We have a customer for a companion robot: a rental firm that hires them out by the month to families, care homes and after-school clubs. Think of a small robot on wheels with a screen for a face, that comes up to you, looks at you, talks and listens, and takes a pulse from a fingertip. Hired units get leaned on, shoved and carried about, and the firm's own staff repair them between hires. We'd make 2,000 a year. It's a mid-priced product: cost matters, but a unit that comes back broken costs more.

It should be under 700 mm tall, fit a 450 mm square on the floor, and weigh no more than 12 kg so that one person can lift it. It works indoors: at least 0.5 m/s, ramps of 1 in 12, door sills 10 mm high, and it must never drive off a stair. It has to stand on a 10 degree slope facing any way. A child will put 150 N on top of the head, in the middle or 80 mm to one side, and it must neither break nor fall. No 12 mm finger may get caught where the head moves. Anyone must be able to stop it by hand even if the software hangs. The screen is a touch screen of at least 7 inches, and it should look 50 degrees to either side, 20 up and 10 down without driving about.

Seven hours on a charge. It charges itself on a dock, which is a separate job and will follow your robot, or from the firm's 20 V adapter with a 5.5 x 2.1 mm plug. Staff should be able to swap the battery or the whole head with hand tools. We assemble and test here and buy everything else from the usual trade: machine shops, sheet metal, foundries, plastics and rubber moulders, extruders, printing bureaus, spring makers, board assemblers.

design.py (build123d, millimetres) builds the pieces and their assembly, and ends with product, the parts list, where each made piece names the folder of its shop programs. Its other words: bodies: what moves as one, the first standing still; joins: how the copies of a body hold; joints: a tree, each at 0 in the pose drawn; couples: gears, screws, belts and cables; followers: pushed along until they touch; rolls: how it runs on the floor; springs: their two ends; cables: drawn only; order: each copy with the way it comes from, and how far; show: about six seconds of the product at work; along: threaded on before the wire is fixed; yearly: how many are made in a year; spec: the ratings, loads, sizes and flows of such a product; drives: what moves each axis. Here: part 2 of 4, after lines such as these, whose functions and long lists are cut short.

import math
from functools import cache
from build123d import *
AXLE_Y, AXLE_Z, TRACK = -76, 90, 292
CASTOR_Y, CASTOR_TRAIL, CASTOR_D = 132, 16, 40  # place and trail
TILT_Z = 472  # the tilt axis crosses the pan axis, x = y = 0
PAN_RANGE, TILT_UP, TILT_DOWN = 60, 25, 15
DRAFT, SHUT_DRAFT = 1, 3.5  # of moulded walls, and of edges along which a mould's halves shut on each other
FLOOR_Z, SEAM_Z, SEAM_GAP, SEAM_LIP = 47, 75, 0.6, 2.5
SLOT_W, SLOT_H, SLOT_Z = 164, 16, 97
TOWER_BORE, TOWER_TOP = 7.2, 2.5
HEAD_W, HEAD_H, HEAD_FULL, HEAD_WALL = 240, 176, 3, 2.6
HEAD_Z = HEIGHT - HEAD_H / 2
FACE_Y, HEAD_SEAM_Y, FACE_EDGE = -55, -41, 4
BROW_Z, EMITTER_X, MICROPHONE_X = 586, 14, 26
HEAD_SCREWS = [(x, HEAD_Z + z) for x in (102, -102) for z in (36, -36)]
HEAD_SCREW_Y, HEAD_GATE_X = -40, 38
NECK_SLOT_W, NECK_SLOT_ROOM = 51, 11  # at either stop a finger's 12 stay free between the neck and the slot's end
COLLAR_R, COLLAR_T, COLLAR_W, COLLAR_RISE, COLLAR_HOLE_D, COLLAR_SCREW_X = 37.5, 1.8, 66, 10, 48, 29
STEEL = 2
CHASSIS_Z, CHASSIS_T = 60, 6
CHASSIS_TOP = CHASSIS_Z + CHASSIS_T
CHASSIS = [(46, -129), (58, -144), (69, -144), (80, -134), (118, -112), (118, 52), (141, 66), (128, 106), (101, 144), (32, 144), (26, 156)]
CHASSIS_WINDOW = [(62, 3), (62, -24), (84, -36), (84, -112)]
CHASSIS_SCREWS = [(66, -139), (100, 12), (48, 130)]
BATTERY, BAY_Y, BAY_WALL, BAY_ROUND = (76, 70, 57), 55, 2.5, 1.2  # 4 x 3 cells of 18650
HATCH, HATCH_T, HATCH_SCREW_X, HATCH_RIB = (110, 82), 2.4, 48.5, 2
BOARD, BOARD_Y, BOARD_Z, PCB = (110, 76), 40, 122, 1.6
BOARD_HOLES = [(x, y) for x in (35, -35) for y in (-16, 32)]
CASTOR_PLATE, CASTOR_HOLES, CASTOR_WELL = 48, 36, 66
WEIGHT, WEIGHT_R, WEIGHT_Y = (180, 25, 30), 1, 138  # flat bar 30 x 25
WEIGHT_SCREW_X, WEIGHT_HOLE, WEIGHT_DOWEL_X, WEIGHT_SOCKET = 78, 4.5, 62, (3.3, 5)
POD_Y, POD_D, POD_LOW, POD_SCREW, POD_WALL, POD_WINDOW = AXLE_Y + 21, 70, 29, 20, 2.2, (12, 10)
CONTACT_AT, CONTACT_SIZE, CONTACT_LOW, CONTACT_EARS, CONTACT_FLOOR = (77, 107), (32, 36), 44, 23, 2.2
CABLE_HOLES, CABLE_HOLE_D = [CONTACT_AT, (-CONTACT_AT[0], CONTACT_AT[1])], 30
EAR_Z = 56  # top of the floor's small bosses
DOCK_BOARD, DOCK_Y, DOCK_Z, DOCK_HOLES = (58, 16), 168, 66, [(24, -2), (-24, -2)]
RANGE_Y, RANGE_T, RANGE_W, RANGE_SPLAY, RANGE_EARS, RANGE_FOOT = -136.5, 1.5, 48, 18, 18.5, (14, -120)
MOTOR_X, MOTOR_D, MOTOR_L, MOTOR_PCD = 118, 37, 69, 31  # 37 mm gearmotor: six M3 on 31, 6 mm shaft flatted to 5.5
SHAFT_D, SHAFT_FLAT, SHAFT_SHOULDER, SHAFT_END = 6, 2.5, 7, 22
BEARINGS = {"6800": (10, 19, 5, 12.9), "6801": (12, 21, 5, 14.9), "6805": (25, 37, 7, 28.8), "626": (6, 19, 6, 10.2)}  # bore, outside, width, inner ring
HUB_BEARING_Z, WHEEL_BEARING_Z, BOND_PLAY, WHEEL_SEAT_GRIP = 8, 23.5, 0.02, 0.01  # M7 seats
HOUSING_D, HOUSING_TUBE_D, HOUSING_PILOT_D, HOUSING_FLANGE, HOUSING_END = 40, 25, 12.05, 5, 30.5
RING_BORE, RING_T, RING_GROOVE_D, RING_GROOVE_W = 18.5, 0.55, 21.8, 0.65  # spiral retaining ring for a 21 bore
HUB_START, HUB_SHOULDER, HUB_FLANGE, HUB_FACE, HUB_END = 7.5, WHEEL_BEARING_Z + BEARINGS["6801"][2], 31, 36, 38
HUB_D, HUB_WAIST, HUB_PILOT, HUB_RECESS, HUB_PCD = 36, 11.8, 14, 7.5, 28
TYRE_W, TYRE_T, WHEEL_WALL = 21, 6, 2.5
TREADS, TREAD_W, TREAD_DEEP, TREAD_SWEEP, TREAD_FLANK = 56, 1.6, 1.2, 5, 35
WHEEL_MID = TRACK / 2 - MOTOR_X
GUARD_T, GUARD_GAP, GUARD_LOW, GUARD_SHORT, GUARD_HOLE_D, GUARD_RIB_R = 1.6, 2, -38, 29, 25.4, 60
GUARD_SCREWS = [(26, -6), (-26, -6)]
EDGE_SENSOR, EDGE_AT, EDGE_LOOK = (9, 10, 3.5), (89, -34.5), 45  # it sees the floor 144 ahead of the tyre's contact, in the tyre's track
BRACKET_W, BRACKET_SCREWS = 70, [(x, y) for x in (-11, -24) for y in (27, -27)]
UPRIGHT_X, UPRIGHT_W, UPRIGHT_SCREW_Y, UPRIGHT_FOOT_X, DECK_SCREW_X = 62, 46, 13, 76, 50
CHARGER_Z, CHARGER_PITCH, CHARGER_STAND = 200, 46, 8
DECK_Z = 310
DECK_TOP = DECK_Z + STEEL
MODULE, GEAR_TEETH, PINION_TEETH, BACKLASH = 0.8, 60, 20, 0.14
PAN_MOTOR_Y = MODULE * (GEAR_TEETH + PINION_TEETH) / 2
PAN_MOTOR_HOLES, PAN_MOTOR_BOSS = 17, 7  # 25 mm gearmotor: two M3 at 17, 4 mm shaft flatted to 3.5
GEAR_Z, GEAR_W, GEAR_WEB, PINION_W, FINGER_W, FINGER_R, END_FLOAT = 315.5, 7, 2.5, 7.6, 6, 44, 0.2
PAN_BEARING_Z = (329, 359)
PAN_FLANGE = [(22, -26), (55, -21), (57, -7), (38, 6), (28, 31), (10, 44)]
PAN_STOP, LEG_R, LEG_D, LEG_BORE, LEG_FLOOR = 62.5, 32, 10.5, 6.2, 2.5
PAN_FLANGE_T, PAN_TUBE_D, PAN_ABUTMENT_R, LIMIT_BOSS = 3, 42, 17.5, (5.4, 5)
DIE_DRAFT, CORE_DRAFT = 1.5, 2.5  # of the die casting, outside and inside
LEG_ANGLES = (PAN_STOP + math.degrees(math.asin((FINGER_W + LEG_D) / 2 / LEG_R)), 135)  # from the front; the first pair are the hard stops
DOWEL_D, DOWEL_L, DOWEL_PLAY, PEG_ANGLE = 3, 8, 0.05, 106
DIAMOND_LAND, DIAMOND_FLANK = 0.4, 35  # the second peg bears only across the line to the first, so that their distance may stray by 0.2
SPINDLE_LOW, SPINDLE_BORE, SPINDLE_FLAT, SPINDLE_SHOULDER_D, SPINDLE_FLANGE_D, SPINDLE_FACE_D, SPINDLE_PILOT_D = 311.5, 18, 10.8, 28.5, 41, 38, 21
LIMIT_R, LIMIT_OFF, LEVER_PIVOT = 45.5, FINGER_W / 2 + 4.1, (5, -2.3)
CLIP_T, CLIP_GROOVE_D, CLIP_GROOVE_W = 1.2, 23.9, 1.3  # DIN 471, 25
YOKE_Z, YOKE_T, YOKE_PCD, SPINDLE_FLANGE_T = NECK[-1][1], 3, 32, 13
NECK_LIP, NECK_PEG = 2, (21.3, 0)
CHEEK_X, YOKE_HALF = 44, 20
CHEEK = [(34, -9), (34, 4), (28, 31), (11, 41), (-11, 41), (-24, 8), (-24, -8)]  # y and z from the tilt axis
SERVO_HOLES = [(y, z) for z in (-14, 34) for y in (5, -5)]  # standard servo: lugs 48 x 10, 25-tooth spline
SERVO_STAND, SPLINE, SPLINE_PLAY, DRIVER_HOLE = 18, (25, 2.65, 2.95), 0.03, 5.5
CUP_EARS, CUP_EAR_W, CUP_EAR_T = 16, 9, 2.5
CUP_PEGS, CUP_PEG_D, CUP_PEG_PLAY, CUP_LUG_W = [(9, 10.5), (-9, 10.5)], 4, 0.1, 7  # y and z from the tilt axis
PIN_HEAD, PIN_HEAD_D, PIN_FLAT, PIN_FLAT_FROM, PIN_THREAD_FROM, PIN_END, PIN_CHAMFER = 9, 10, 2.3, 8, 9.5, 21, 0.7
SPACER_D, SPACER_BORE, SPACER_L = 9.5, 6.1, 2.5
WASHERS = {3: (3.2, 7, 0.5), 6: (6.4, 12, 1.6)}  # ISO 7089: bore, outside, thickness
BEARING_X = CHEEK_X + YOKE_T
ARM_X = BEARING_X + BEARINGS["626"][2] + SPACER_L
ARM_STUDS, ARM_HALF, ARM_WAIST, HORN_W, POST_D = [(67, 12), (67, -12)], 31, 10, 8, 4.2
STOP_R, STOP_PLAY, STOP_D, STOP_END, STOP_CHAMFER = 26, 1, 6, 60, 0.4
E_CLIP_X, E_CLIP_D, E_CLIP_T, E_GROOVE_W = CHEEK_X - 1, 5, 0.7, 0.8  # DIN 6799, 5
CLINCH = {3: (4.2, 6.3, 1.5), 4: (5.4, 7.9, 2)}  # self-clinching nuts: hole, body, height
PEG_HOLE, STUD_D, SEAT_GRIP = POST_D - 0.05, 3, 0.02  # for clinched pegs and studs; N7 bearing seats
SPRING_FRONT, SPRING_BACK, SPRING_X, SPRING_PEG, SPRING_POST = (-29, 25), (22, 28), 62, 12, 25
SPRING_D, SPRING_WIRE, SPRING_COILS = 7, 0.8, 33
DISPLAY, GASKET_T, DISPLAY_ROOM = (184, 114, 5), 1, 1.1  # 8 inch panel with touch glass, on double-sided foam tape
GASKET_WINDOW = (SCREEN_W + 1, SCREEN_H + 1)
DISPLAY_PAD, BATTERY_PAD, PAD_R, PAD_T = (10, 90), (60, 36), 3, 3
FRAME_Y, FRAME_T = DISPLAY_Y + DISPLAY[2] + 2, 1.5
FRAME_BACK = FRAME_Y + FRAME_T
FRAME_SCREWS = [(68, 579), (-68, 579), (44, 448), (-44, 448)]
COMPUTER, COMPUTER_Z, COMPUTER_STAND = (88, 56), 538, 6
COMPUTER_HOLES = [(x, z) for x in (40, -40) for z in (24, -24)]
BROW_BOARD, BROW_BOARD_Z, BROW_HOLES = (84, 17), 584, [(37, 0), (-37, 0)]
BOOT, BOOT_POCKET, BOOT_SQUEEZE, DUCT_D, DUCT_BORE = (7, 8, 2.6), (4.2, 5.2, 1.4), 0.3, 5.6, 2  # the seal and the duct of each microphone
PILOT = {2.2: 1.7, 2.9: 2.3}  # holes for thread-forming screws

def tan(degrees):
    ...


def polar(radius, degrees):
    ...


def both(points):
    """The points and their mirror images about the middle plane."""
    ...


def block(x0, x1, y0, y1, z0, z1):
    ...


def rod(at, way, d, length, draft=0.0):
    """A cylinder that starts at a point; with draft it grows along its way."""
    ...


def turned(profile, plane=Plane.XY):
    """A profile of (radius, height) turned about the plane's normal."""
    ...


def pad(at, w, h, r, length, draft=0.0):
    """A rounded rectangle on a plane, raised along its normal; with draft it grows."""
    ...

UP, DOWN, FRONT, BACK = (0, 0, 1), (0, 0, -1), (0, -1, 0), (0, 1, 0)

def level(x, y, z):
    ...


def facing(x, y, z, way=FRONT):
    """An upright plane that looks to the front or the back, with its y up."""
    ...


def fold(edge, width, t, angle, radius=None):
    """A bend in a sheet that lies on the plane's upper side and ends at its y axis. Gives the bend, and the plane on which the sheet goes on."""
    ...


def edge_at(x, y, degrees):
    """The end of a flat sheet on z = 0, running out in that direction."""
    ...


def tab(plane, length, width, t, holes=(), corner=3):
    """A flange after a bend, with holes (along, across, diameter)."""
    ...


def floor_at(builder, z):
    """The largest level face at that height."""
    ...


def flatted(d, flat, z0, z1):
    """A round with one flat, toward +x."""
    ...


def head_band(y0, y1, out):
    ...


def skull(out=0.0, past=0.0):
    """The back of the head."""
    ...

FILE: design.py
def head_tower(x, z, out=0.0):
    return rod((x, HEAD_SCREW_Y + TOWER_TOP - min(out * 1.4, TOWER_TOP), z), BACK, 6.2 + 2 * out, 80, 0.5)


def neck_slot():
    """Room for the neck while the head nods."""
    with BuildPart() as p:
        with BuildSketch(Plane(Pos(0, 0, TILT_Z) * Rot(TILT_UP, 0, 0) * Pos(0, NECK_SLOT_ROOM, -16))):
            r, front = NECK_SLOT_W / 2, NECK_SLOT_W / 2 + 120 * tan(DRAFT)
            with BuildLine():
                ThreePointArc((r, 0), (0, r), (-r, 0))
                Polyline((-r, 0), (-front, -120), (front, -120), (r, 0))
            make_face()
        extrude(amount=-70)
    return p.part.solid() & block(-40, 40, -70, 70, 400, HEAD_Z)


def make_head_shell():
    with BuildPart() as p:
        add(skull())
        add(skull(-HEAD_WALL, 1), mode=Mode.SUBTRACT)
        add(head_band(HEAD_SEAM_Y - 1, HEAD_SEAM_Y + 2.4, -1.3), mode=Mode.SUBTRACT)  # rabbet
        add([head_tower(x, z, 1.8) & skull(-1.8) for x, z in HEAD_SCREWS])
        add([head_tower(x, z) for x, z in HEAD_SCREWS], mode=Mode.SUBTRACT)
        add([rod((x, HEAD_SCREW_Y - 1, z), BACK, 3.2, 5) for x, z in HEAD_SCREWS], mode=Mode.SUBTRACT)
        add(neck_slot(), mode=Mode.SUBTRACT)
        add([pad(facing(x, 40, HEAD_Z + 33, BACK), 2.4, 14, 1.1, 20) for x in range(-24, 25, 6)], mode=Mode.SUBTRACT)  # vents
        add(rod((0, 45, HEAD_Z), BACK, 10.2, 15), mode=Mode.SUBTRACT)  # pulse sensor
    return p.part


# ================================================================== under the floor
def pod_windows():
    w, h = POD_WINDOW
    return pad(level(0, 0, FLOOR_Z - POD_LOW - h), POD_D + 4, w, 0.5, h + 1, SHUT_DRAFT)


def make_pod():
    """The round pod between the wheels. Through a window on each side a proximity sensor watches the first 50 toward the wheel for a foot or a toy; the fairing's lip, 85 away, lies beyond its range."""
    h = FLOOR_Z - POD_LOW
    with BuildPart() as p:
        add(rod((0, 0, h), DOWN, POD_D, h, -2))
        fillet(p.edges().sort_by(Axis.Z)[0], 3)
        add(rod((0, 0, h), DOWN, POD_D - 2 * POD_WALL, h - POD_WALL, -2), mode=Mode.SUBTRACT)
        fillet(floor_at(p, POD_WALL).edges(), POD_WALL / 2)
        add([rod((0, y, h), DOWN, 6, h - 1, 0.5) for y in (POD_SCREW, -POD_SCREW)])
        add([rod((0, y, h), DOWN, PILOT[2.9] + 0.05, h - POD_WALL, -0.55) for y in (POD_SCREW, -POD_SCREW)], mode=Mode.SUBTRACT)
        add(pod_windows(), mode=Mode.SUBTRACT)
    return p.part


COMB_T, COMB_LEG_Y = 0.5, -2


def make_contact_comb():
    """Three brass strips on one back; the lead is soldered in its eye."""
    with BuildPart() as p:
        with BuildSketch():  # the back, standing on the strips' bends
            with Locations((0, 4.75)):
                RectangleRounded(21, 7.5, 0.5)
            with GridLocations(8, 1, 3, 1):
                Rectangle(5, 3, align=(Align.CENTER, Align.MIN))
            with Locations((0, 6)):
                Circle(1, mode=Mode.SUBTRACT)
        extrude(amount=COMB_T)
        for x in (-8, 0, 8):
            bend, on = fold(edge_at(x, 0, -90), 5, COMB_T, 90)
            add([bend, tab(on, 16, 5, COMB_T, corner=1)])
    return p.part


COMB_PLACE = facing(0, COMB_LEG_Y + 6, 2 * COMB_T - 0.2).location  # the strips stand 0.2 out of their block


def make_contact_block():
    """Moulded over its comb; it stands through the floor from inside."""
    h = EAR_Z - CONTACT_LOW
    with BuildPart() as p:
        add(pad(level(0, 0, h + 1.8), *CONTACT_SIZE, 5, -h - 1.8, -DRAFT))
        chamfer(p.faces().sort_by(Axis.Z)[0].edges(), 0.8)
        with BuildSketch(Plane.XY.offset(h)):
            SlotCenterToCenter(2 * CONTACT_EARS, 7, rotation=90)
            with GridLocations(1, 2 * CONTACT_EARS, 1, 2):
                Circle(1.2, mode=Mode.SUBTRACT)
        extrude(amount=1.8)
        add(pad(level(0, 0, h + 2), CONTACT_SIZE[0] - 3.6, CONTACT_SIZE[1] - 3.6, 3.2, CONTACT_FLOOR - h - 2, -DRAFT), mode=Mode.SUBTRACT)
        fillet(floor_at(p, CONTACT_FLOOR).edges(), CONTACT_FLOOR / 2)
        add(COMB_PLACE * make_contact_comb().solid(), mode=Mode.SUBTRACT)
    return p.part


def make_battery_hatch():
    with BuildPart() as p:
        with BuildSketch():
            RectangleRounded(*HATCH, 6)
        extrude(amount=HATCH_T)
        with BuildSketch(Plane.XY.offset(HATCH_T)):  # the battery's bed, which also places the hatch
            RectangleRounded(BATTERY[0] + 2.4, BATTERY[1] + 2.4, 3)
            with GridLocations(19.3, 23.7, 4, 3):
                RectangleRounded(17.9, 22.3, 1.6, mode=Mode.SUBTRACT)
        extrude(amount=HATCH_RIB)
        add([turned([(0, 0), (3.4, 0), (1.7, 1.9), (1.7, 3), (0, 3)], level(x, 0, 0)) for x in (HATCH_SCREW_X, -HATCH_SCREW_X)], mode=Mode.SUBTRACT)
    return p.part


def foam_pad(size):
    with BuildPart() as p:
        with BuildSketch():
            RectangleRounded(*size, PAD_R)
        extrude(amount=PAD_T)
    return p.part


def make_battery_pad():
    return foam_pad(BATTERY_PAD)


# ================================================================== frame
def drive_screws():
    return both([(MOTOR_X + x, AXLE_Y + y) for x, y in BRACKET_SCREWS])


def square(pitch):
    return [(x, y) for x in (pitch / 2, -pitch / 2) for y in (pitch / 2, -pitch / 2)]


UPRIGHT_SCREWS = both([(UPRIGHT_FOOT_X, y) for y in (UPRIGHT_SCREW_Y, -UPRIGHT_SCREW_Y)])
DECK_SCREWS = both([(DECK_SCREW_X, y) for y in (UPRIGHT_SCREW_Y, -UPRIGHT_SCREW_Y)])
CASTOR_SCREWS = [(x, CASTOR_Y + y) for x, y in square(CASTOR_HOLES)]
WEIGHT_SCREWS, WEIGHT_DOWELS = both([(WEIGHT_SCREW_X, WEIGHT_Y)]), both([(WEIGHT_DOWEL_X, WEIGHT_Y)])


def make_chassis():
    """A light frame ahead of the neck and a full plate behind it, which keeps the weight low and on the castor."""
    with BuildPart() as p:
        with BuildSketch() as s:
            Polygon(*CHASSIS, *((-x, y) for x, y in CHASSIS[::-1]), align=None)
            fillet(s.vertices(), 6)
            with Locations((0, BAY_Y)):
                RectangleRounded(BATTERY[0] + 10, BATTERY[1] + 10, 5, mode=Mode.SUBTRACT)
            with BuildSketch(mode=Mode.SUBTRACT) as nose:
                Polygon(*CHASSIS_WINDOW[::-1], *((-x, y) for x, y in CHASSIS_WINDOW), align=None)
                fillet(nose.vertices(), 10)
            with Locations(*CABLE_HOLES):
                Circle(CABLE_HOLE_D / 2, mode=Mode.SUBTRACT)
            with Locations(*both(CHASSIS_SCREWS), *drive_screws(), *UPRIGHT_SCREWS, *CASTOR_SCREWS, *both([RANGE_FOOT]), *WEIGHT_SCREWS):
                Circle(2, mode=Mode.SUBTRACT)  # M4
            with Locations(*WEIGHT_DOWELS):
                Circle(DOWEL_HOLE / 2, mode=Mode.SUBTRACT)
        extrude(amount=CHASSIS_T)
    return p.part


def make_tail_weight():
    """Lies across the chassis over the castor, on two dowels, and balances the head and the drives"""
    d, deep = WEIGHT_SOCKET
    with BuildPart() as p:
        with BuildSketch(Plane.YZ):
            RectangleRounded(*WEIGHT[1:], WEIGHT_R, align=(Align.CENTER, Align.MIN))
        extrude(amount=WEIGHT[0] / 2, both=True)
        with GridLocations(2 * WEIGHT_SCREW_X, 1, 2, 1):
            Hole(WEIGHT_HOLE / 2)
        with GridLocations(2 * WEIGHT_DOWEL_X, 1, 2, 1):
            add(turned([(0, 0), (d / 2, 0), (d / 2, deep), (0, deep + 0.3 * d)]), mode=Mode.SUBTRACT)
    return p.part


def make_motor_bracket():
    """z along the axle, from the gearbox's face; y up."""
    low = CHASSIS_TOP + 2 * STEEL - AXLE_Z
    with BuildPart() as p:
        with BuildSketch() as s:
            Polygon((-BRACKET_W / 2, low), (BRACKET_W / 2, low), (BRACKET_W / 2, low + 12), (15, 22), (-15, 22), (-BRACKET_W / 2, low + 12), align=None)
            fillet(s.vertices().filter_by(lambda v: v.Y > low + 1), 6)
            Circle(6.15, mode=Mode.SUBTRACT)
            with PolarLocations(MOTOR_PCD / 2, 6):
                Circle(1.7, mode=Mode.SUBTRACT)
            with Locations(*GUARD_SCREWS):
                Circle(1.6, mode=Mode.SUBTRACT)
        extrude(amount=STEEL)
        bend, on = fold(edge_at(0, low, -90), BRACKET_W, STEEL, -90)
        add([bend, tab(on, 29, BRACKET_W, STEEL, [(-x - STEEL, y, 4.5) for x, y in BRACKET_SCREWS])])
    return p.part


def make_upright():
    """A channel; z outward from its web, y up from the floor."""
    low, high = CHASSIS_TOP + 2 * STEEL, DECK_Z - 2 * STEEL
    with BuildPart() as p:
        with BuildSketch():
            with Locations((0, (low + high) / 2)):
                Rectangle(UPRIGHT_W - 4, high - low)
                Rectangle(UPRIGHT_W - 3, high - low - 24)
            with Locations((0, CHARGER_Z)):
                with GridLocations(1, CHARGER_PITCH, 1, 2):
                    Circle(POST_D / 2, mode=Mode.SUBTRACT)
        extrude(amount=STEEL)
        for y, way, angle, along, d in ((low, -90, 90, UPRIGHT_FOOT_X - UPRIGHT_X - 2 * STEEL, 4.5), (high, 90, -90, UPRIGHT_X - STEEL - DECK_SCREW_X, CLINCH[4][0])):
            bend, on = fold(edge_at(0, y, way), UPRIGHT_W - 4, STEEL, angle)
            add([bend, tab(on, along + 7, UPRIGHT_W - 4, STEEL, [(along, v, d) for v in (UPRIGHT_SCREW_Y, -UPRIGHT_SCREW_Y)])])
        for side in (1, -1):
            bend, on = fold(edge_at(side * (UPRIGHT_W - 3) / 2, (low + high) / 2, 90 - side * 90), high - low - 24, STEEL, 90)
            add([bend, tab(on, 9, high - low - 24, STEEL)])
    return p.part


def legs():
    return [polar(LEG_R, side * a - 90) for a in LEG_ANGLES for side in (1, -1)]


def pegs():
    """With the pan motor's boss they fix the gears' centres; all three stand in reamed holes of the deck."""
    return [polar(LEG_R, side * PEG_ANGLE - 90) for side in (1, -1)]


def make_deck():
    with BuildPart() as p:
        with BuildSketch() as s:
            Polygon((-62, -24), (62, -24), (62, 24), (24, 48), (-24, 48), (-62, 24), align=None)
            fillet(s.vertices(), 6)
            Circle(14, mode=Mode.SUBTRACT)
            holes = [*((x, PAN_MOTOR_Y, 3.4) for x in (PAN_MOTOR_HOLES / 2, -PAN_MOTOR_HOLES / 2)), *((*at, 4.5) for at in DECK_SCREWS), *((*at, CLINCH[3][0]) for at in legs())]
            holes += [(0, PAN_MOTOR_Y, PAN_MOTOR_BOSS + DOWEL_PLAY), *((*at, DOWEL_D + DOWEL_PLAY) for at in pegs())]
            for x, y, d in holes:
                with Locations((x, y)):
                    Circle(d / 2, mode=Mode.SUBTRACT)
        extrude(amount=STEEL)
    return p.part


def range_wings():
    return [fold(edge_at(side * RANGE_W / 2, 0, 90 - side * 90), 20, RANGE_T, -RANGE_SPLAY) for side in (1, -1)]


def range_seats():
    """The three faces of the sensor bracket, each with its y up."""
    wings = [on.location * Pos(RANGE_W / 2 + 2, 0, RANGE_T) * Rot(0, 0, turn) for (_, on), turn in zip(range_wings(), (0, 180))]
    return [wings[0], Pos(0, 0, RANGE_T), wings[1]]


def make_sensor_bracket():
    """z to the front, y up from the middle of the slot."""
    low = CHASSIS_TOP + 2 * RANGE_T - SLOT_Z
    with BuildPart() as p:
        with BuildSketch():
            Rectangle(RANGE_W, 20)
            with Locations((0, low)):
                Rectangle(RANGE_W - 6, -low, align=(Align.CENTER, Align.MIN))
            with GridLocations(2 * RANGE_EARS, 1, 2, 1):
                Circle(CLINCH[3][0] / 2, mode=Mode.SUBTRACT)
        extrude(amount=RANGE_T)
        for bend, on in range_wings():
            add([bend, tab(on, RANGE_W + 2, 20, RANGE_T, [(RANGE_W / 2 + 2 + u, 0, CLINCH[3][0]) for u in (RANGE_EARS, -RANGE_EARS)])])
        bend, on = fold(edge_at(0, low, -90), RANGE_W - 6, RANGE_T, -90)
        along = RANGE_FOOT[1] - RANGE_Y - RANGE_T
        add([bend, tab(on, along + 7, RANGE_W - 6, RANGE_T, [(along, v, 4.5) for v in (RANGE_FOOT[0], -RANGE_FOOT[0])])])
    return p.part


# ================================================================== wheel drive: z along the axle, from the gearbox's face
HUB_STEP = HUB_BEARING_Z + BEARINGS["6800"][2] + 0.5
NEAR_SEAT_R, FAR_SEAT_R = ((BEARINGS[name][1] - WHEEL_SEAT_GRIP) / 2 for name in ("6800", "6801"))
# radius and height, from the wheel's end
HOUSING_OUTSIDE = [(HOUSING_TUBE_D / 2 - 0.3, HOUSING_END), (HOUSING_TUBE_D / 2, HOUSING_END - 0.3), (HOUSING_TUBE_D / 2, HOUSING_FLANGE), (HOUSING_D / 2 - 0.3, HOUSING_FLANGE), (HOUSING_D / 2, HOUSING_FLANGE - 0.3)]
HOUSING_INSIDE = [(FAR_SEAT_R + 0.4, HOUSING_END), (FAR_SEAT_R, HOUSING_END - 0.4), (FAR_SEAT_R, WHEEL_BEARING_Z), (9.7, WHEEL_BEARING_Z), (9.7, HUB_STEP + 0.5), (NEAR_SEAT_R, HUB_STEP - 0.3),
                  (NEAR_SEAT_R, HUB_BEARING_Z), (8.7, HUB_BEARING_Z), (8.7, HOUSING_FLANGE), (HOUSING_PILOT_D / 2, HOUSING_FLANGE)]
HOUSING_LEAD = 0.4


def make_wheel_housing():
    """Holds a 6801 under the tyre and a 6800 behind it, so that the gearbox only turns the hub; the gearbox's boss centres it. A shoulder and a ring shut the 6801 in."""
    pilot = HOUSING_PILOT_D / 2
    with BuildPart() as p:
        add(turned([*HOUSING_OUTSIDE, (HOUSING_D / 2, STEEL), (pilot + HOUSING_LEAD, STEEL), (pilot, STEEL + HOUSING_LEAD), *HOUSING_INSIDE[::-1]]))
        add(rod((0, 0, HUB_SHOULDER), UP, RING_GROOVE_D, RING_GROOVE_W), mode=Mode.SUBTRACT)
        with PolarLocations(MOTOR_PCD / 2, 6):
            Cylinder(1.7, 12, mode=Mode.SUBTRACT)
    return p.part


HUB_NOSE_D, HUB_SEAT_D = (BEARINGS[name][0] - BOND_PLAY for name in ("6800", "6801"))  # the hub slips into both inner rings by hand, and is bonded there
HUB_BORE_D, HUB_BORE_FLAT, HUB_FLOOR = SHAFT_D + 0.04, SHAFT_FLAT + 0.02, SHAFT_END - 0.1  # bonded on the shaft; the end screw's washer seats on the shaft and only keeps the hub on
# radius and height, from the motor's end
HUB_INNER_SIDE = [(HUB_NOSE_D / 2 - 0.4, HUB_START), (HUB_NOSE_D / 2, HUB_START + 0.4), (HUB_NOSE_D / 2, HUB_STEP), (HUB_WAIST / 2 - 0.4, HUB_STEP), (HUB_WAIST / 2, HUB_STEP + 0.4),
                  (HUB_WAIST / 2, WHEEL_BEARING_Z - 1), (HUB_SEAT_D / 2, WHEEL_BEARING_Z - 0.5), (HUB_SEAT_D / 2, HUB_SHOULDER), (7.25, HUB_SHOULDER), (7.25, HUB_FLANGE),
                  (HUB_D / 2 - 0.5, HUB_FLANGE), (HUB_D / 2, HUB_FLANGE + 0.5)]
HUB_OUTER_SIDE = [(HUB_D / 2, HUB_FACE - 0.5), (HUB_D / 2 - 0.5, HUB_FACE), (HUB_PILOT / 2, HUB_FACE), (HUB_PILOT / 2, HUB_END - 0.5), (HUB_PILOT / 2 - 0.5, HUB_END)]
WHEEL_SCREWS = [polar(HUB_PCD / 2, 45 + 90 * k) for k in range(4)]


def make_wheel_hub():
    with BuildPart() as p:
        add(turned([(0, HUB_START), *HUB_INNER_SIDE, *HUB_OUTER_SIDE, (HUB_RECESS / 2, HUB_END), (HUB_RECESS / 2, HUB_FLOOR), (0, HUB_FLOOR)]))
        add(flatted(HUB_BORE_D, HUB_BORE_FLAT, 0, HUB_END), mode=Mode.SUBTRACT)
        with Locations(*WHEEL_SCREWS):
            Cylinder(1.5, 2 * HUB_END, mode=Mode.SUBTRACT)  # M3
    return p.part


RIM_R, RIM_IN, WHEEL_FACE = AXLE_Z - TYRE_T, WHEEL_MID - TYRE_W / 2, HUB_FACE + WHEEL_WALL


def rim_line():
    """The rim's outside, with the bead that keys the tyre."""
    return [(RIM_R - 0.2, RIM_IN), (RIM_R, WHEEL_MID - 1.3), (RIM_R + 1, WHEEL_MID - 1), (RIM_R + 1, WHEEL_MID + 1), (RIM_R, WHEEL_MID + 1.3), (RIM_R - 0.2, WHEEL_FACE)]


def make_wheel():
    with BuildPart() as p:
        add(turned([(HUB_PILOT / 2 + 0.05, HUB_FACE), (RIM_R - 2.7, HUB_FACE), (RIM_R - 2.3, RIM_IN), *rim_line(), (HUB_PILOT / 2 + 0.05, WHEEL_FACE)]))
        fillet(floor_at(p, HUB_FACE).outer_wire().edges(), WHEEL_WALL / 2)
        add(turned([(21.7, HUB_FACE + 1), (22, WHEEL_MID - 2), (23.3, WHEEL_MID - 2), (23.6, HUB_FACE + 1)]))
        with PolarLocations(0, 8):
            add(pad(level(52.5, 0, WHEEL_MID - 2), 60, 1.3, 0.3, HUB_FACE - WHEEL_MID + 3, DRAFT))
        with Locations(*WHEEL_SCREWS):
            Cylinder(1.7, 3 * HUB_END, mode=Mode.SUBTRACT)
    return p.part


def make_tyre():
    """The left-hand one, moulded over its wheel. The tips of its chevrons meet the floor first."""
    with BuildPart() as p:
        with BuildSketch(Plane.XZ) as s:
            Polygon(*rim_line()[::-1], (AXLE_Z, RIM_IN), (AXLE_Z, WHEEL_FACE), align=None)
            fillet(s.vertices().group_by(Axis.X)[-1], 5)
        revolve(axis=Axis.Z)
        chevron = [(-TREAD_SWEEP, -TYRE_W / 2), (0, 0), (-TREAD_SWEEP, TYRE_W / 2)]
        with BuildSketch(*(Plane.YZ.rotated((0, 0, 360 * (k + 0.5) / TREADS)).offset(AXLE_Z - TREAD_DEEP) for k in range(TREADS))):
            Polygon(*((u + TREAD_W / 2, WHEEL_MID + v) for u, v in chevron), *((u - TREAD_W / 2, WHEEL_MID + v) for u, v in chevron[::-1]), align=None)
        extrude(amount=TREAD_DEEP + 0.3, taper=-TREAD_FLANK, mode=Mode.SUBTRACT)
    return p.part


def make_right_tyre():
    """Its chevrons point the same way as the left one's."""
    with BuildPart() as p:
        add(make_tyre().mirror(Plane.XZ))
    return p.part


GUARD_Z, GUARD_RIM = RIM_IN - GUARD_GAP, WHEEL_FACE + 1
GUARD_EDGE = Plane((0, GUARD_LOW, GUARD_Z - GUARD_T), z_dir=(0, 1, tan(SHUT_DRAFT)))  # its lower edge


def guard_bowl(out=0.0):
    """The wheel's room, grown by out."""
    r, low = AXLE_Z + GUARD_GAP + out, GUARD_Z - out
    with BuildPart() as p:
        with BuildSketch(Plane.XZ) as s:
            Polygon((0, low), (r - 0.05, low), (r + 0.2, GUARD_RIM), (0, GUARD_RIM), align=None)
            fillet(s.vertices().group_by(Axis.Y)[0].sort_by(Axis.X)[-1], 5 + GUARD_GAP + out)
        revolve(axis=Axis.Z)
    return p.part.solid()


def guard_relief():
    """Under the axle the rim is short, and passes the bottom shell's towers."""
    return pad(level(0, 2 - AXLE_Z, GUARD_SHORT), 3 * AXLE_Z, 2 * AXLE_Z, 1, GUARD_RIM, 3)


def edge_seat(end):
    """At either end of the guard; z is the sensor's line of sight, down and away from the tyre."""
    u, v = polar(1, -EDGE_LOOK)
    return Plane((end * EDGE_AT[0], EDGE_AT[1], GUARD_SHORT - EDGE_SENSOR[1] / 2), x_dir=(-end * v, u, 0), z_dir=(end * u, v, -tan(0.6)))


def make_wheel_guard():
    """Keeps what the tyre throws up off the leads and boards, and carries an edge sensor at each end. The same piece on both sides."""
    back, (along, across, _) = GUARD_Z - GUARD_T, EDGE_SENSOR
    with BuildPart() as p:
        add(guard_bowl(GUARD_T))
        for seat in map(edge_seat, (1, -1)):
            foot = Plane((*tuple(seat.origin)[:2], GUARD_SHORT - across), x_dir=seat.x_dir, z_dir=UP)
            add(pad(foot, along, 12, 0.3, across, DRAFT).split(seat, keep=Keep.BOTTOM))
        add([guard_bowl(), guard_relief()], mode=Mode.SUBTRACT)
        split(bisect_by=GUARD_EDGE)
        add([rod((x, y, STEEL), UP, 5.8, back - STEEL + 0.5, 0.5) for x, y in GUARD_SCREWS])
        for angle in (*(math.degrees(math.atan2(y, x)) for x, y in GUARD_SCREWS), 40, 90, 140):
            add(pad(Plane(Rot(0, 0, angle) * Pos((GUARD_RIB_R + 15) / 2, 0, back - 4)), GUARD_RIB_R - 15, 1.1, 0.3, 4.5, DRAFT))
        add([rod((0, 0, back), UP, GUARD_HOLE_D, GUARD_T), *(rod((x, y, STEEL), UP, PILOT[2.9] + 0.05, back - STEEL, -0.55) for x, y in GUARD_SCREWS)], mode=Mode.SUBTRACT)
    return p.part


# ================================================================== pan
def gear_outline(teeth, start):
    """Involute teeth of 20 degrees, the first one's middle at that angle."""
    pitch = MODULE * teeth / 2
    base, root, tip = pitch * polar(1, 20)[0], pitch - 1.25 * MODULE, pitch + MODULE
    involute = lambda r: math.sqrt(max((r / base) ** 2 - 1, 0)) - math.acos(min(base / r, 1))
    half = lambda r: math.degrees((math.pi * MODULE - BACKLASH) / 4 / pitch + involute(pitch) - involute(r))
    low, edges = max(root, base), []
    for k in range(teeth):
        at = lambda r, side, more=0: polar(r, start + 360 * (k + more) / teeth + side * half(r))
        for side in (-1, 1):
            edges.append(Edge.make_three_point_arc(at(low, side), at(pitch, side), at(tip, side)))
            if low > root:
                edges.append(Edge.make_line(at(root, side), at(low, side)))
        edges += [Edge.make_line(at(tip, -1), at(tip, 1)), Edge.make_line(at(root, 1), at(root, -1, 1))]
    return Face(Wire(edges))


GEAR_HUB_H = PAN_BEARING_Z[0] - GEAR_Z - END_FLOAT
PINION_BORE, PINION_FLAT = 4.04, 1.52  # bonded on the 4 mm flatted shaft
PINION_R, PINION_LEAD = MODULE * (PINION_TEETH + 2) / 2, 1

# The spindle is pressed into the upper bearing only; its shank slips through that, and is bonded in the lower one.
SPINDLE_SEAT_D, SPINDLE_SHANK_D = BEARINGS["6805"][0] + 0.01, BEARINGS["6805"][0] - 0.03


def make_pan_gear():
    """Its finger trips the limit switches and meets the hard stops."""
    with BuildPart() as p:
        extrude(gear_outline(GEAR_TEETH, 90), GEAR_W, dir=UP)
        add(turned([(14.9, 0), (21, 0), (20.9, GEAR_W - GEAR_WEB), (15, GEAR_W - GEAR_WEB)]), mode=Mode.SUBTRACT)
        add(rod((0, 0, GEAR_HUB_H), DOWN, 28.6, GEAR_HUB_H - GEAR_W, 0.6))
        fillet(floor_at(p, GEAR_W - GEAR_WEB).edges() + floor_at(p, GEAR_W).inner_wires()[0].edges(), GEAR_WEB / 2)
        add(pad(level(0, -(FINGER_R + 13) / 2, GEAR_W), FINGER_W, FINGER_R - 13, 0.5, GEAR_HUB_H - GEAR_W - 1, -0.6))
        add(pad(level(0, -(FINGER_R + 13) / 2, GEAR_W + 2), FINGER_W - 4, FINGER_R - 17, 0.5, GEAR_HUB_H, 0.6), mode=Mode.SUBTRACT)
        add(flatted(SPINDLE_SHANK_D + 0.05, SPINDLE_FLAT + 0.03, -1, GEAR_W), mode=Mode.SUBTRACT)
        add(rod((0, 0, GEAR_W), UP, BEARINGS["6805"][0] + 0.1, GEAR_HUB_H, 0.6), mode=Mode.SUBTRACT)
    return p.part


def make_pan_pinion():
    """The chamfer on its teeth leads the gear into mesh."""
    with BuildPart() as p:
        extrude(gear_outline(PINION_TEETH, -90 + 180 / PINION_TEETH), PINION_W, dir=UP)
        add(turned([(PINION_R - PINION_LEAD, PINION_W), (PINION_R + 1, PINION_W), (PINION_R + 1, PINION_W - PINION_LEAD - 1)]), mode=Mode.SUBTRACT)
        add(flatted(PINION_BORE, PINION_FLAT, -1, 10), mode=Mode.SUBTRACT)
    return p.part


def limit_seats():
    """The limit switches under the housing's flange: x outward along the finger at its stop, y away from it."""
    turn = Rot(0, 0, PAN_STOP - 90)
    return [turn * Pos(LIMIT_R, LIMIT_OFF, PAN_BEARING_Z[0] - 2.9), Rot(0, 0, -PAN_STOP - 90) * Pos(LIMIT_R, -LIMIT_OFF, PAN_BEARING_Z[0] - 2.9) * Rot(180, 0, 0)]


def limit_screws():
    return [tuple((seat * Pos(u, 1, 0)).position)[:2] for seat in limit_seats() for u in (3.25, -3.25)]


def leg_room(x, y, out=0.0):
    """The hollow in a leg, for its screw, grown by out."""
    return rod((x, y, DECK_TOP + LEG_FLOOR - out), UP, LEG_BORE + 2 * out, PAN_BEARING_Z[0] + PAN_FLANGE_T + 1 - DECK_TOP - LEG_FLOOR + out, CORE_DRAFT)


def make_pan_housing():
    """A die casting: two 6805 seats on a flange that guards the gears and stands on four sunk legs; a round peg and a diamond peg place it."""
    (low, high), seat, width = PAN_BEARING_Z, (BEARINGS["6805"][1] - SEAT_GRIP) / 2, BEARINGS["6805"][2]
    top, stand, r = high + width, low + 1 - DECK_TOP, DOWEL_D / 2
    with BuildPart() as p:
        with BuildSketch(Plane.XY.offset(low)) as s:
            Polygon(*PAN_FLANGE, *((-x, y) for x, y in PAN_FLANGE[::-1]), align=None)
            fillet(s.vertices(), 4)
        extrude(amount=PAN_FLANGE_T, taper=2 * DIE_DRAFT)
        add(rod((0, 0, top), DOWN, PAN_TUBE_D, top - low - 1, DRAFT))
        fillet(p.edges().filter_by_position(Axis.Z, low + PAN_FLANGE_T, low + PAN_FLANGE_T).filter_by(lambda e: e.is_closed and e.length > 100), 1.5)
        with BuildSketch(Plane.XY.offset(low + PAN_FLANGE_T)):
            for a, b in zip(limit_screws()[::2], limit_screws()[1::2]):
                SlotCenterPoint((Vector(a) + Vector(b)) / 2, a, LIMIT_BOSS[0])
        extrude(amount=LIMIT_BOSS[1] - PAN_FLANGE_T, taper=3 * DIE_DRAFT)
        fillet([e for w in p.faces().filter_by(Plane.XY).sort_by(Axis.Z)[1].inner_wires() if w.length < 100 for e in w.edges()], 0.6)
        add([rod((x, y, low + 1), DOWN, LEG_D + 0.1, stand, -DIE_DRAFT) for x, y in legs()])
        add([turned([(0, -2.5), (r - 0.4, -2.5), (r, -STEEL), (r, 0), (2.1, 0), (2.1 + stand * tan(DIE_DRAFT), stand), (0, stand)], level(x, y, DECK_TOP)) for x, y in pegs()])
        with BuildSketch(level(*pegs()[1], DECK_TOP)):
            tip = r + DIAMOND_LAND / 2 / tan(DIAMOND_FLANK)
            Circle(DOWEL_D)
            Polygon((0, -tip), (tip * tan(DIAMOND_FLANK), 0), (0, tip), (-tip * tan(DIAMOND_FLANK), 0), align=None, mode=Mode.SUBTRACT)
        extrude(amount=-2 * STEEL, mode=Mode.SUBTRACT)
        add([leg_room(x, y) for x, y in legs()], mode=Mode.SUBTRACT)
        add([rod((x, y, DECK_TOP), UP, 3.4, 4) for x, y in legs()] + [rod((x, y, low), UP, 2, LIMIT_BOSS[1]) for x, y in limit_screws()], mode=Mode.SUBTRACT)  # M2
        waist = [(PAN_ABUTMENT_R, low + width), (PAN_ABUTMENT_R - (high - low - width) * tan(2), high)]
        add(turned([(0, low), (seat + 0.4, low), (seat, low + 0.4), (seat, low + width), *waist, (seat, high), (seat, top - 0.4), (seat + 0.4, top), (0, top)]), mode=Mode.SUBTRACT)
    return p.part


SPINDLE_SHOULDER, SPINDLE_LEDGE, SPINDLE_TOP = PAN_BEARING_Z[1] + BEARINGS["6805"][2], YOKE_Z - NECK_LIP, YOKE_Z + YOKE_T
# radius and height, from below
SPINDLE_LOWER = [(SPINDLE_SHANK_D / 2 - 0.5, SPINDLE_LOW), (SPINDLE_SHANK_D / 2, SPINDLE_LOW + 0.5), (SPINDLE_SHANK_D / 2, PAN_BEARING_Z[1] - 1), (SPINDLE_SEAT_D / 2, PAN_BEARING_Z[1] - 0.5),
                 (SPINDLE_SEAT_D / 2, SPINDLE_SHOULDER), (SPINDLE_SHOULDER_D / 2, SPINDLE_SHOULDER), (SPINDLE_SHOULDER_D / 2, YOKE_Z - SPINDLE_FLANGE_T),
                 (SPINDLE_FLANGE_D / 2 - 0.5, YOKE_Z - SPINDLE_FLANGE_T), (SPINDLE_FLANGE_D / 2, YOKE_Z - SPINDLE_FLANGE_T + 0.5)]
SPINDLE_UPPER = [(SPINDLE_FLANGE_D / 2, SPINDLE_LEDGE - 0.3), (SPINDLE_FLANGE_D / 2 - 0.3, SPINDLE_LEDGE), (SPINDLE_FACE_D / 2, SPINDLE_LEDGE), (SPINDLE_FACE_D / 2, YOKE_Z - 0.3), (SPINDLE_FACE_D / 2 - 0.3, YOKE_Z),
                 (SPINDLE_PILOT_D / 2, YOKE_Z), (SPINDLE_PILOT_D / 2, SPINDLE_TOP - 0.5), (SPINDLE_PILOT_D / 2 - 0.5, SPINDLE_TOP)]
YOKE_SCREWS, YOKE_DOWEL = [polar(YOKE_PCD / 2, 60 + 120 * k) for k in range(3)], polar(YOKE_PCD / 2, 120)  # the screws stand clear of the servo
SPINDLE_TAP, SPINDLE_DRILL, SPINDLE_FLAT_TOP = 8.5, 10.5, GEAR_Z + GEAR_W + 1
DOWEL_HOLE, DOWEL_DEEP = DOWEL_D - 0.02, DOWEL_L - YOKE_T + 0.5


def make_spindle():
    """Hollow, for the neck's leads. The yoke sits on its face, metal to metal, centred by the pilot and clocked by a dowel."""
    with BuildPart() as p:
        add(turned([(SPINDLE_BORE / 2, SPINDLE_LOW), *SPINDLE_LOWER, *SPINDLE_UPPER, (SPINDLE_BORE / 2, SPINDLE_TOP)]))
        add(turned([(CLIP_GROOVE_D / 2, GEAR_Z), (14, GEAR_Z), (14, GEAR_Z - CLIP_GROOVE_W), (CLIP_GROOVE_D / 2, GEAR_Z - CLIP_GROOVE_W)]), mode=Mode.SUBTRACT)
        add(block(SPINDLE_FLAT, 14, -10, 10, SPINDLE_LOW - 1, SPINDLE_FLAT_TOP), mode=Mode.SUBTRACT)
        for x, y in YOKE_SCREWS:  # M3
            add(turned([(0, 0), (1.5, 0), (1.5, -SPINDLE_TAP), (1.25, -SPINDLE_TAP), (1.25, -SPINDLE_DRILL), (0, -SPINDLE_DRILL - 0.75)], level(x, y, YOKE_Z)), mode=Mode.SUBTRACT)
        add(turned([(0, 0), (DOWEL_HOLE / 2, 0), (DOWEL_HOLE / 2, -DOWEL_DEEP), (0, -DOWEL_DEEP - 0.9)], level(*YOKE_DOWEL, YOKE_Z)), mode=Mode.SUBTRACT)
    return p.part


# ================================================================== tilt
STOP_AT, FORK = polar(STOP_R, (TILT_DOWN - TILT_UP) / 2), (TILT_DOWN + TILT_UP) / 2 + STOP_PLAY  # y and z from the tilt axis; half the opening of the arms' forks


def make_tilt_stop():
    """Lies in both cheeks and in the forks of both arms, and takes a hand's push on the head."""
    r, groove = STOP_D / 2, (E_CLIP_X + E_CLIP_T - E_GROOVE_W, E_CLIP_X + E_CLIP_T)
    half = [(groove[0], r), (groove[0], E_CLIP_D / 2), (groove[1], E_CLIP_D / 2), (groove[1], r), (STOP_END - STOP_CHAMFER, r), (STOP_END, r - STOP_CHAMFER), (STOP_END, 0)]
    with BuildPart() as p:
        add(turned([(radius, -z) for z, radius in half[::-1]] + [(radius, z) for z, radius in half]))
    return p.part


def make_yoke():
    """The left cheek carries the servo, the right one the spring's post."""
    rise = TILT_Z - YOKE_Z - 2 * YOKE_T
    with BuildPart() as p:
        with BuildSketch():
            Rectangle(2 * (CHEEK_X - YOKE_T), 2 * YOKE_HALF)
            holes = [(0, 0, SPINDLE_PILOT_D + 0.2), (*YOKE_DOWEL, DOWEL_D + DOWEL_PLAY), (*NECK_PEG, DOWEL_D + DOWEL_PLAY), *((*at, 3.4) for at in YOKE_SCREWS + both([(COLLAR_SCREW_X, 0)]))]
            for x, y, d in holes:
                with Locations((x, y)):
                    Circle(d / 2, mode=Mode.SUBTRACT)
        extrude(amount=YOKE_T)
        for side in (1, -1):
            bend, on = fold(edge_at(side * (CHEEK_X - YOKE_T), 0, 90 - side * 90), 2 * YOKE_HALF, YOKE_T, 90)
            at = lambda y, z: (rise + z, side * y)
            holes = [(0, 0, 14), *((y, 0, CLINCH[3][0]) for y in (CUP_EARS, -CUP_EARS)), *((*at, CUP_PEG_D + CUP_PEG_PLAY) for at in CUP_PEGS), (*STOP_AT, STOP_D + 0.3)]
            if side > 0:
                holes += [(y, z, POST_D) for y, z in SERVO_HOLES]
            else:  # the driver reaches the servo's screws through this cheek
                holes += [(*SPRING_BACK, PEG_HOLE), *((y, z, DRIVER_HOLE) for y, z in SERVO_HOLES)]
            outline = [(-YOKE_HALF, -rise), (YOKE_HALF, -rise), *CHEEK]
            with BuildSketch(on) as s:
                Polygon(*(at(*q) for q in outline[::-side]), align=None)
                fillet(s.vertices().filter_by(lambda v: v.X > 1), 4)
                for y, z, d in holes:
                    with Locations(at(y, z)):
                        Circle(d / 2, mode=Mode.SUBTRACT)
            extrude(amount=YOKE_T)
            add(bend)
    return p.part


def make_bearing_cup():
    """Shuts a 626 in against the yoke's cheek; x up. Two pegs in reamed holes place it and take the head's load off its screws."""
    _, outside, width, _ = BEARINGS["626"]
    r = CUP_PEG_D / 2
    with BuildPart() as p:
        with BuildSketch():
            SlotCenterToCenter(2 * CUP_EARS, CUP_EAR_W, rotation=90)
            for y, z in CUP_PEGS:
                SlotCenterPoint((z / 2, y / 2), (z, y), CUP_LUG_W)
            with GridLocations(1, 2 * CUP_EARS, 1, 2):
                Circle(1.7, mode=Mode.SUBTRACT)
        extrude(amount=CUP_EAR_T)
        add(rod((0, 0, 0), UP, outside + 4.8, width + 1.6, -DRAFT))
        add([turned([(0, 0), (r, 0), (r, 0.8 - YOKE_T), (r - 0.4, 0.2 - YOKE_T), (0, 0.2 - YOKE_T)], level(z, y, 0)) for y, z in CUP_PEGS])
        add(turned([(0, 0), (outside / 2 + 0.4, 0), (outside / 2, 0.4), (outside / 2, width), (7.5, width), (7.5, width + 2), (0, width + 2)]), mode=Mode.SUBTRACT)
    return p.part


def spline_points(grow=0.0):
    teeth, root, tip = SPLINE
    return [polar((tip if k % 2 else root) + grow, 180 * k / teeth) for k in range(2 * teeth)]


PIN_D, PIN_SOCKET, PIN_BORE, PIN_BORE_D = BEARINGS["626"][0], 4, 6, 5.3


def make_tilt_pin():
    """Its head takes the servo's spline; the flat keys the arm, which a lock nut clamps against the spacer and the bearing."""
    with BuildPart() as p:
        r, h = PIN_D / 2, PIN_HEAD_D / 2
        add(turned([(PIN_BORE_D / 2, -PIN_HEAD), (h - 0.5, -PIN_HEAD), (h, 0.5 - PIN_HEAD), (h, 0), (r, 0), (r, PIN_END - PIN_CHAMFER), (r - PIN_CHAMFER, PIN_END), (0, PIN_END), (0, PIN_BORE - PIN_HEAD), (PIN_BORE_D / 2, PIN_BORE - PIN_HEAD)]))
        with BuildSketch(Plane.XY.offset(-PIN_HEAD)):
            Polygon(*spline_points(SPLINE_PLAY), align=None)
        extrude(amount=PIN_SOCKET, mode=Mode.SUBTRACT)
        add(block(PIN_FLAT, 5, -5, 5, PIN_FLAT_FROM, PIN_END + 1), mode=Mode.SUBTRACT)
    return p.part


def make_tilt_spacer():
    with BuildPart() as p:
        Cylinder(SPACER_D / 2, SPACER_L, align=(Align.CENTER, Align.CENTER, Align.MIN))
        Hole(SPACER_BORE / 2)
    return p.part


def make_tilt_arm():
    """Its fork meets the stop rod just past either end of the range; x to the back, z outward. The same piece on both sides."""
    front, (c, s) = FRAME_BACK + 2 * STEEL, polar(1, FORK)
    horn = [(r * c - off * s, -r * s - off * c) for r, off in ((STOP_R - 8, STOP_D / 2 + HORN_W), (STOP_R + 4, STOP_D / 2 + HORN_W), (STOP_R + 4, STOP_D / 2), (STOP_R - 4.5, STOP_D / 2))]
    with BuildPart() as p:
        with BuildSketch() as sketch:
            outline = [(front, -ARM_HALF), (-25, -ARM_HALF), (-9, -ARM_WAIST), (9, -ARM_WAIST), *horn]
            Polygon(*outline, *((x, -y) for x, y in outline[::-1]), align=None)
            fillet(sketch.vertices().filter_by(lambda v: v.X > front + 1), 2)
            with Locations(SPRING_FRONT, (SPRING_FRONT[0], -SPRING_FRONT[1])):
                Circle(PEG_HOLE / 2, mode=Mode.SUBTRACT)
        extrude(amount=STEEL)
        add(flatted(PIN_D + 0.2, PIN_FLAT + 0.1, -1, STEEL + 1), mode=Mode.SUBTRACT)
        bend, on = fold(edge_at(front, 0, 180), 2 * ARM_HALF, STEEL, 90)
        add([bend, tab(on, 15, 2 * ARM_HALF, STEEL, [(x - ARM_X - 2 * STEEL, z, 3.4) for x, z in ARM_STUDS])])
    return p.part


SPRING_SPAN = math.dist(SPRING_FRONT, SPRING_BACK) + POST_D  # inside the hooks, which go round the far sides of peg and post


def make_balancing_spring():
    with BuildPart() as p:
        Cylinder(SPRING_D / 2, SPRING_SPAN, align=(Align.CENTER, Align.CENTER, Align.MIN))
        Hole(SPRING_D / 2 - SPRING_WIRE)
    return p.part


# ================================================================== head: x across, y up from the floor, z to the front
RIBBON_AT = (20, 496)


def make_head_frame():
    """Its lower edge is cut back over the neck's slot, to leave a finger room."""
    with BuildPart() as p:
        with BuildSketch() as s:
            half = [(26, 453), (34, 442), (52, 442), (94, 460), (94, 562), (74, 586), (50, 586), (46, 571)]
            Polygon(*half, *((-x, y) for x, y in half[::-1]), align=None)
            fillet(s.vertices(), 4)
            holes = [(*at, 3.2) for at in FRAME_SCREWS] + [(x, TILT_Z + z, STUD_D) for x, z in both(ARM_STUDS)] + [(x, COMPUTER_Z + z, POST_D) for x, z in COMPUTER_HOLES]
            for x, y, d in holes:
                with Locations((x, y)):
                    Circle(d / 2, mode=Mode.SUBTRACT)
            with Locations(RIBBON_AT):
                RectangleRounded(36, 10, 3, mode=Mode.SUBTRACT)
        extrude(amount=FRAME_T)
    return p.part


def make_display_gasket():
    with BuildPart() as p:
        with BuildSketch():
            RectangleRounded(DISPLAY[0], DISPLAY[1], 1)
            RectangleRounded(*GASKET_WINDOW, 1, mode=Mode.SUBTRACT)
        extrude(amount=GASKET_T)
    return p.part


def make_display_pad():
    return foam_pad(DISPLAY_PAD)


def make_microphone_boot():
    """Sits over a microphone; the bezel's duct presses it onto the board."""
    with BuildPart() as p:
        add(pad(level(0, 0, 0), *BOOT[:2], 1, BOOT[2], -DRAFT))
        add(pad(level(0, 0, 0), *BOOT_POCKET[:2], 0.2, BOOT_POCKET[2], -DRAFT), mode=Mode.SUBTRACT)
        Hole(DUCT_BORE / 2)
    return p.part


# ================================================================== boards
# the motion board's sockets: place on the board, and turn
SOCKETS = {"battery": (-7, 31, 0), "switch": (-48, 16, 90), "jack": (49, 19, 90), "contacts": (24, 25, 0), "charger": (49, 3, 90), "dock": (24, 33, 0),
           "left wheel": (44, -33, 0), "right wheel": (-44, -33, 0), "range": (-27, -33, 0), "cliff": (27, -33, 0), "neck": (0, -33, 0), "pod": (-32, -26, 0),
           "servo": (-6, -26, 0), "limit": (-20, -26, 0), "pan": (0, -8, 0), "speakers": (-50, -3, 90), "stop": (-44, 31.5, 0), "edge": (22, -26, 0), "charge control": (49, -9, 90)}
BROW_SOCKET, DOCK_SOCKET = (20, -4.5), (0, -4)
BOARD_CORNER, BOARD_HOLE, SMALL_HOLE, CAMERA_HOLE = 2, 3.2, 2.7, 5


def bare_board(size, holes):
    with BuildPart() as p:
        with BuildSketch():
            RectangleRounded(*size, BOARD_CORNER)
            for x, y, d in holes:
                with Locations((x, y)):
                    Circle(d / 2, mode=Mode.SUBTRACT)
        extrude(amount=PCB)
    return p.part


def make_motion_board():
    return bare_board(BOARD, [(*at, BOARD_HOLE) for at in BOARD_HOLES])


def make_dock_board():
    return bare_board(DOCK_BOARD, [(*at, SMALL_HOLE) for at in DOCK_HOLES])


def make_brow_board():
    return bare_board(BROW_BOARD, [(*at, SMALL_HOLE) for at in BROW_HOLES] + [(0, BROW_Z - BROW_BOARD_Z, CAMERA_HOLE)])


# ================================================================== bought pieces
def bought(*solids, less=()):
    with BuildPart() as p:
        add(list(solids))
        if less:
            add(list(less), mode=Mode.SUBTRACT)
    return p.part


def cross_recess(d, top, depth):
    return [block(-d * a, d * a, -d * b, d * b, top - depth, top + 1) for a, b in ((0.45, 0.1), (0.1, 0.45))]


@cache
def pan_screw(d, length):
    """ISO 7045."""
    across, high = {2: (4, 1.6), 3: (5.6, 2.4), 4: (8, 3.1)}[d]
    profile = [(0, -length), (0.38 * d, -length), (d / 2, 0.12 * d - length), (d / 2, 0), (across / 2, 0), (across / 2, 0.45 * high), (0.3 * across, high), (0, high)]
    return bought(turned(profile), less=cross_recess(d, high, 0.6 * high))


@cache
def tapping_screw(d, length):
    profile = [(0, -length), (0.1 * d, -length), (d / 2, 0.8 * d - length), (d / 2, 0), (0.95 * d, 0), (0.95 * d, 0.45 * d), (0.62 * d, 0.83 * d), (0, 0.83 * d)]
    return bought(turned(profile), less=cross_recess(d, 0.83 * d, 0.5 * d))


def hexagon(across, z0, z1):
    return Solid.extrude(Face(Wire.make_polygon([(*polar(across / math.sqrt(3), 60 * k), z0) for k in range(6)])), (0, 0, z1 - z0))


def cap_screw(length):
    """ISO 4762, M3."""
    return bought(turned([(0, -length), (1.15, -length), (1.5, 0.36 - length), (1.5, 0), (2.75, 0), (2.75, 2.7), (2.5, 3), (0, 3)]), less=[hexagon(2.5, 1.35, 3)])


def make_sunk_screw():
    """ISO 10642, M3 x 8."""
    return bought(turned([(0, -8), (1.2, -8), (1.5, -7.7), (1.5, -1.86), (3.36, 0), (0, 0)]), less=[hexagon(2, -1.32, 0)])


def nut(d, across, high):
    return bought(hexagon(across, 0, high), less=[rod((0, 0, 0), UP, d, high)])


def lock_nut(d):
    """ISO 10511."""
    across, flats, high = {3: (5.5, 2.4, 4), 6: (10, 5.2, 7)}[d]
    return bought(hexagon(across, 0, flats), turned([(0, 1), (0.47 * across, 1), (0.47 * across, flats), (0.4 * across, high), (0, high)]), less=[rod((0, 0, 0), UP, d, high)])


def clinch_nut(d):
    shank, body, high = CLINCH[d]
    return bought(turned([(d / 2, -0.9), (shank / 2, -0.9), (shank / 2, 0), (body / 2, 0), (body / 2, high), (d / 2, high)]))


def make_e_clip():
    return bought(rod((0, 0, 0), UP, 11, E_CLIP_T), less=[rod((0, 0, 0), UP, E_CLIP_D, E_CLIP_T), block(0, 6, -2.06, 2.06, 0, E_CLIP_T)])


def sleeve(bore, outside, z0, z1):
    return bought(turned([(bore / 2, z0), (outside / 2, z0), (outside / 2, z1), (bore / 2, z1)]))


def washer(d):
    bore, outside, t = WASHERS[d]
    return sleeve(bore, outside, 0, t)


def make_dowel():
    """ISO 2338."""
    r = DOWEL_D / 2
    return bought(turned([(0, 0), (r - 0.3, 0), (r, 0.3), (r, DOWEL_L - 0.3), (r - 0.3, DOWEL_L), (0, DOWEL_L)]))


def standoff(length):
    return sleeve(3, POST_D, 0, length)


def make_stud():
    return bought(rod((0, 0, 0), UP, 3, 8))


def inner_ring(name):
    bore, _, width, middle = BEARINGS[name]
    return sleeve(bore, middle, 0, width)


def outer_ring(name):
    _, outside, width, middle = BEARINGS[name]
    r = outside / 2
    return bought(turned([(middle / 2 + 0.05, 0), (r - 0.3, 0), (r, 0.3), (r, width - 0.3), (r - 0.3, width), (middle / 2 + 0.05, width)]))


def make_circlip():
    return bought(rod((-0.7, 0, 0), UP, 28.6, CLIP_T), *(rod((13.6, y, 0), UP, 4.2, CLIP_T) for y in (3.2, -3.2)),
                  less=[rod((0, 0, 0), UP, CLIP_GROOVE_D, CLIP_T), block(0, 20, -1.3, 1.3, 0, CLIP_T), *(rod((13.8, y, 0), UP, 1.8, CLIP_T) for y in (3.2, -3.2))])


def make_retaining_ring():
    return bought(sleeve(RING_BORE, RING_GROOVE_D, 0, RING_T), less=[block(0, RING_GROOVE_D, -1, 1, 0, RING_T)])


MOTOR_HOLES = [polar(MOTOR_PCD / 2, 60 * k) for k in range(6)]


def make_wheel_motor():
    """Gearbox, motor and encoder."""
    r = MOTOR_D / 2
    return bought(turned([(0, -MOTOR_L), (16.5, -MOTOR_L), (16.5, -56), (15, -56), (15, -55), (16.5, -55), (16.5, -24), (r, -24), (r, 0), (6, 0), (6, 6), (SHAFT_D / 2 + 0.02, 6), (SHAFT_D / 2 + 0.02, -8), (5, -8), (5, -11.1), (0, -11.1)]),
                  less=[rod((x, y, 0), DOWN, 3, 5) for x, y in MOTOR_HOLES])


def make_wheel_shaft():
    return bought(rod((0, 0, -11.05), UP, 9.9, 3), rod((0, 0, -9), UP, SHAFT_D, 9 + SHAFT_SHOULDER), flatted(SHAFT_D, SHAFT_FLAT, 0, SHAFT_END), less=[rod((0, 0, SHAFT_END), DOWN, 3, 9)])


def make_pan_motor():
    return bought(turned([(0, -66), (12.2, -66), (12.2, -55), (11, -55), (11, -54), (12.2, -54), (12.2, -23), (12.5, -23), (12.5, 0), (PAN_MOTOR_BOSS / 2, 0), (PAN_MOTOR_BOSS / 2, 2.5), (2.02, 2.5), (2.02, -6), (4, -6), (4, -8.1), (0, -8.1)]),
                  less=[rod((x, 0, 0), DOWN, 3, 5) for x in (PAN_MOTOR_HOLES / 2, -PAN_MOTOR_HOLES / 2)])


def make_pan_shaft():
    return bought(rod((0, 0, -8.05), UP, 7.9, 2), rod((0, 0, -7), UP, 4, 7 + GEAR_Z - 0.3 - DECK_Z), flatted(4, 1.5, 0, 12.5))


SERVO_X = BEARING_X - SERVO_STAND  # the face of its lugs


def make_servo_case():
    """z along its output, from the lugs; y up."""
    return bought(pad(level(0, 10, -30), 20, 40, 1.5, 37), pad(level(0, 10, -2.5), 18, 54, 1.5, 2.5), rod((0, 0, 6), UP, 13, 2),
                  less=[rod((0, 0, 2), UP, 5.35, 7), rod((0, 0, 0), UP, 9, 2.1), *(rod((y, z, -3), UP, 3.4, 4) for y, z in SERVO_HOLES)])


def make_servo_spline():
    top = SERVO_STAND - PIN_HEAD + PIN_SOCKET - 0.3
    return bought(rod((0, 0, 0.05), UP, 8.9, 2), rod((0, 0, 1), UP, 5.28, 9), Solid.extrude(Face(Wire.make_polygon([(x, y, 8.3) for x, y in spline_points()])), (0, 0, top - 8.3)))


def make_castor_plate():
    """z down from the chassis is negative."""
    return bought(pad(level(0, 0, -2), CASTOR_PLATE, CASTOR_PLATE, 5, 2), rod((0, 0, -6), UP, 30, 4), rod((0, 0, -9), UP, 8, 3), rod((0, 0, -10.6), UP, 12, 2),
                  less=[rod((x, y, -3), UP, 4.5, 4) for x, y in square(CASTOR_HOLES)])


def make_castor_fork():
    axle = CASTOR_D / 2 - CHASSIS_Z
    with BuildPart() as p:
        with BuildSketch(Plane.YZ) as s:
            Polygon((-9, -7), (CASTOR_TRAIL - 5, axle - 5), (CASTOR_TRAIL + 7, axle - 5), (CASTOR_TRAIL + 3, axle + 14), (9, -7), align=None)
            fillet(s.vertices().group_by(Axis.Y)[0], 4)
        extrude(amount=11.3, both=True)
        add(block(-9.7, 9.7, -20, 40, -60, -6), mode=Mode.SUBTRACT)
        add([rod((0, 0, -8.55), UP, 30, 2.5), rod((-12, CASTOR_TRAIL, axle), (1, 0, 0), 5, 24), *(rod((side * 11, CASTOR_TRAIL, axle), (side, 0, 0), 9, 2) for side in (1, -1))])
        add(rod((0, 0, -9), UP, 8.08, 4), mode=Mode.SUBTRACT)
    return p.part
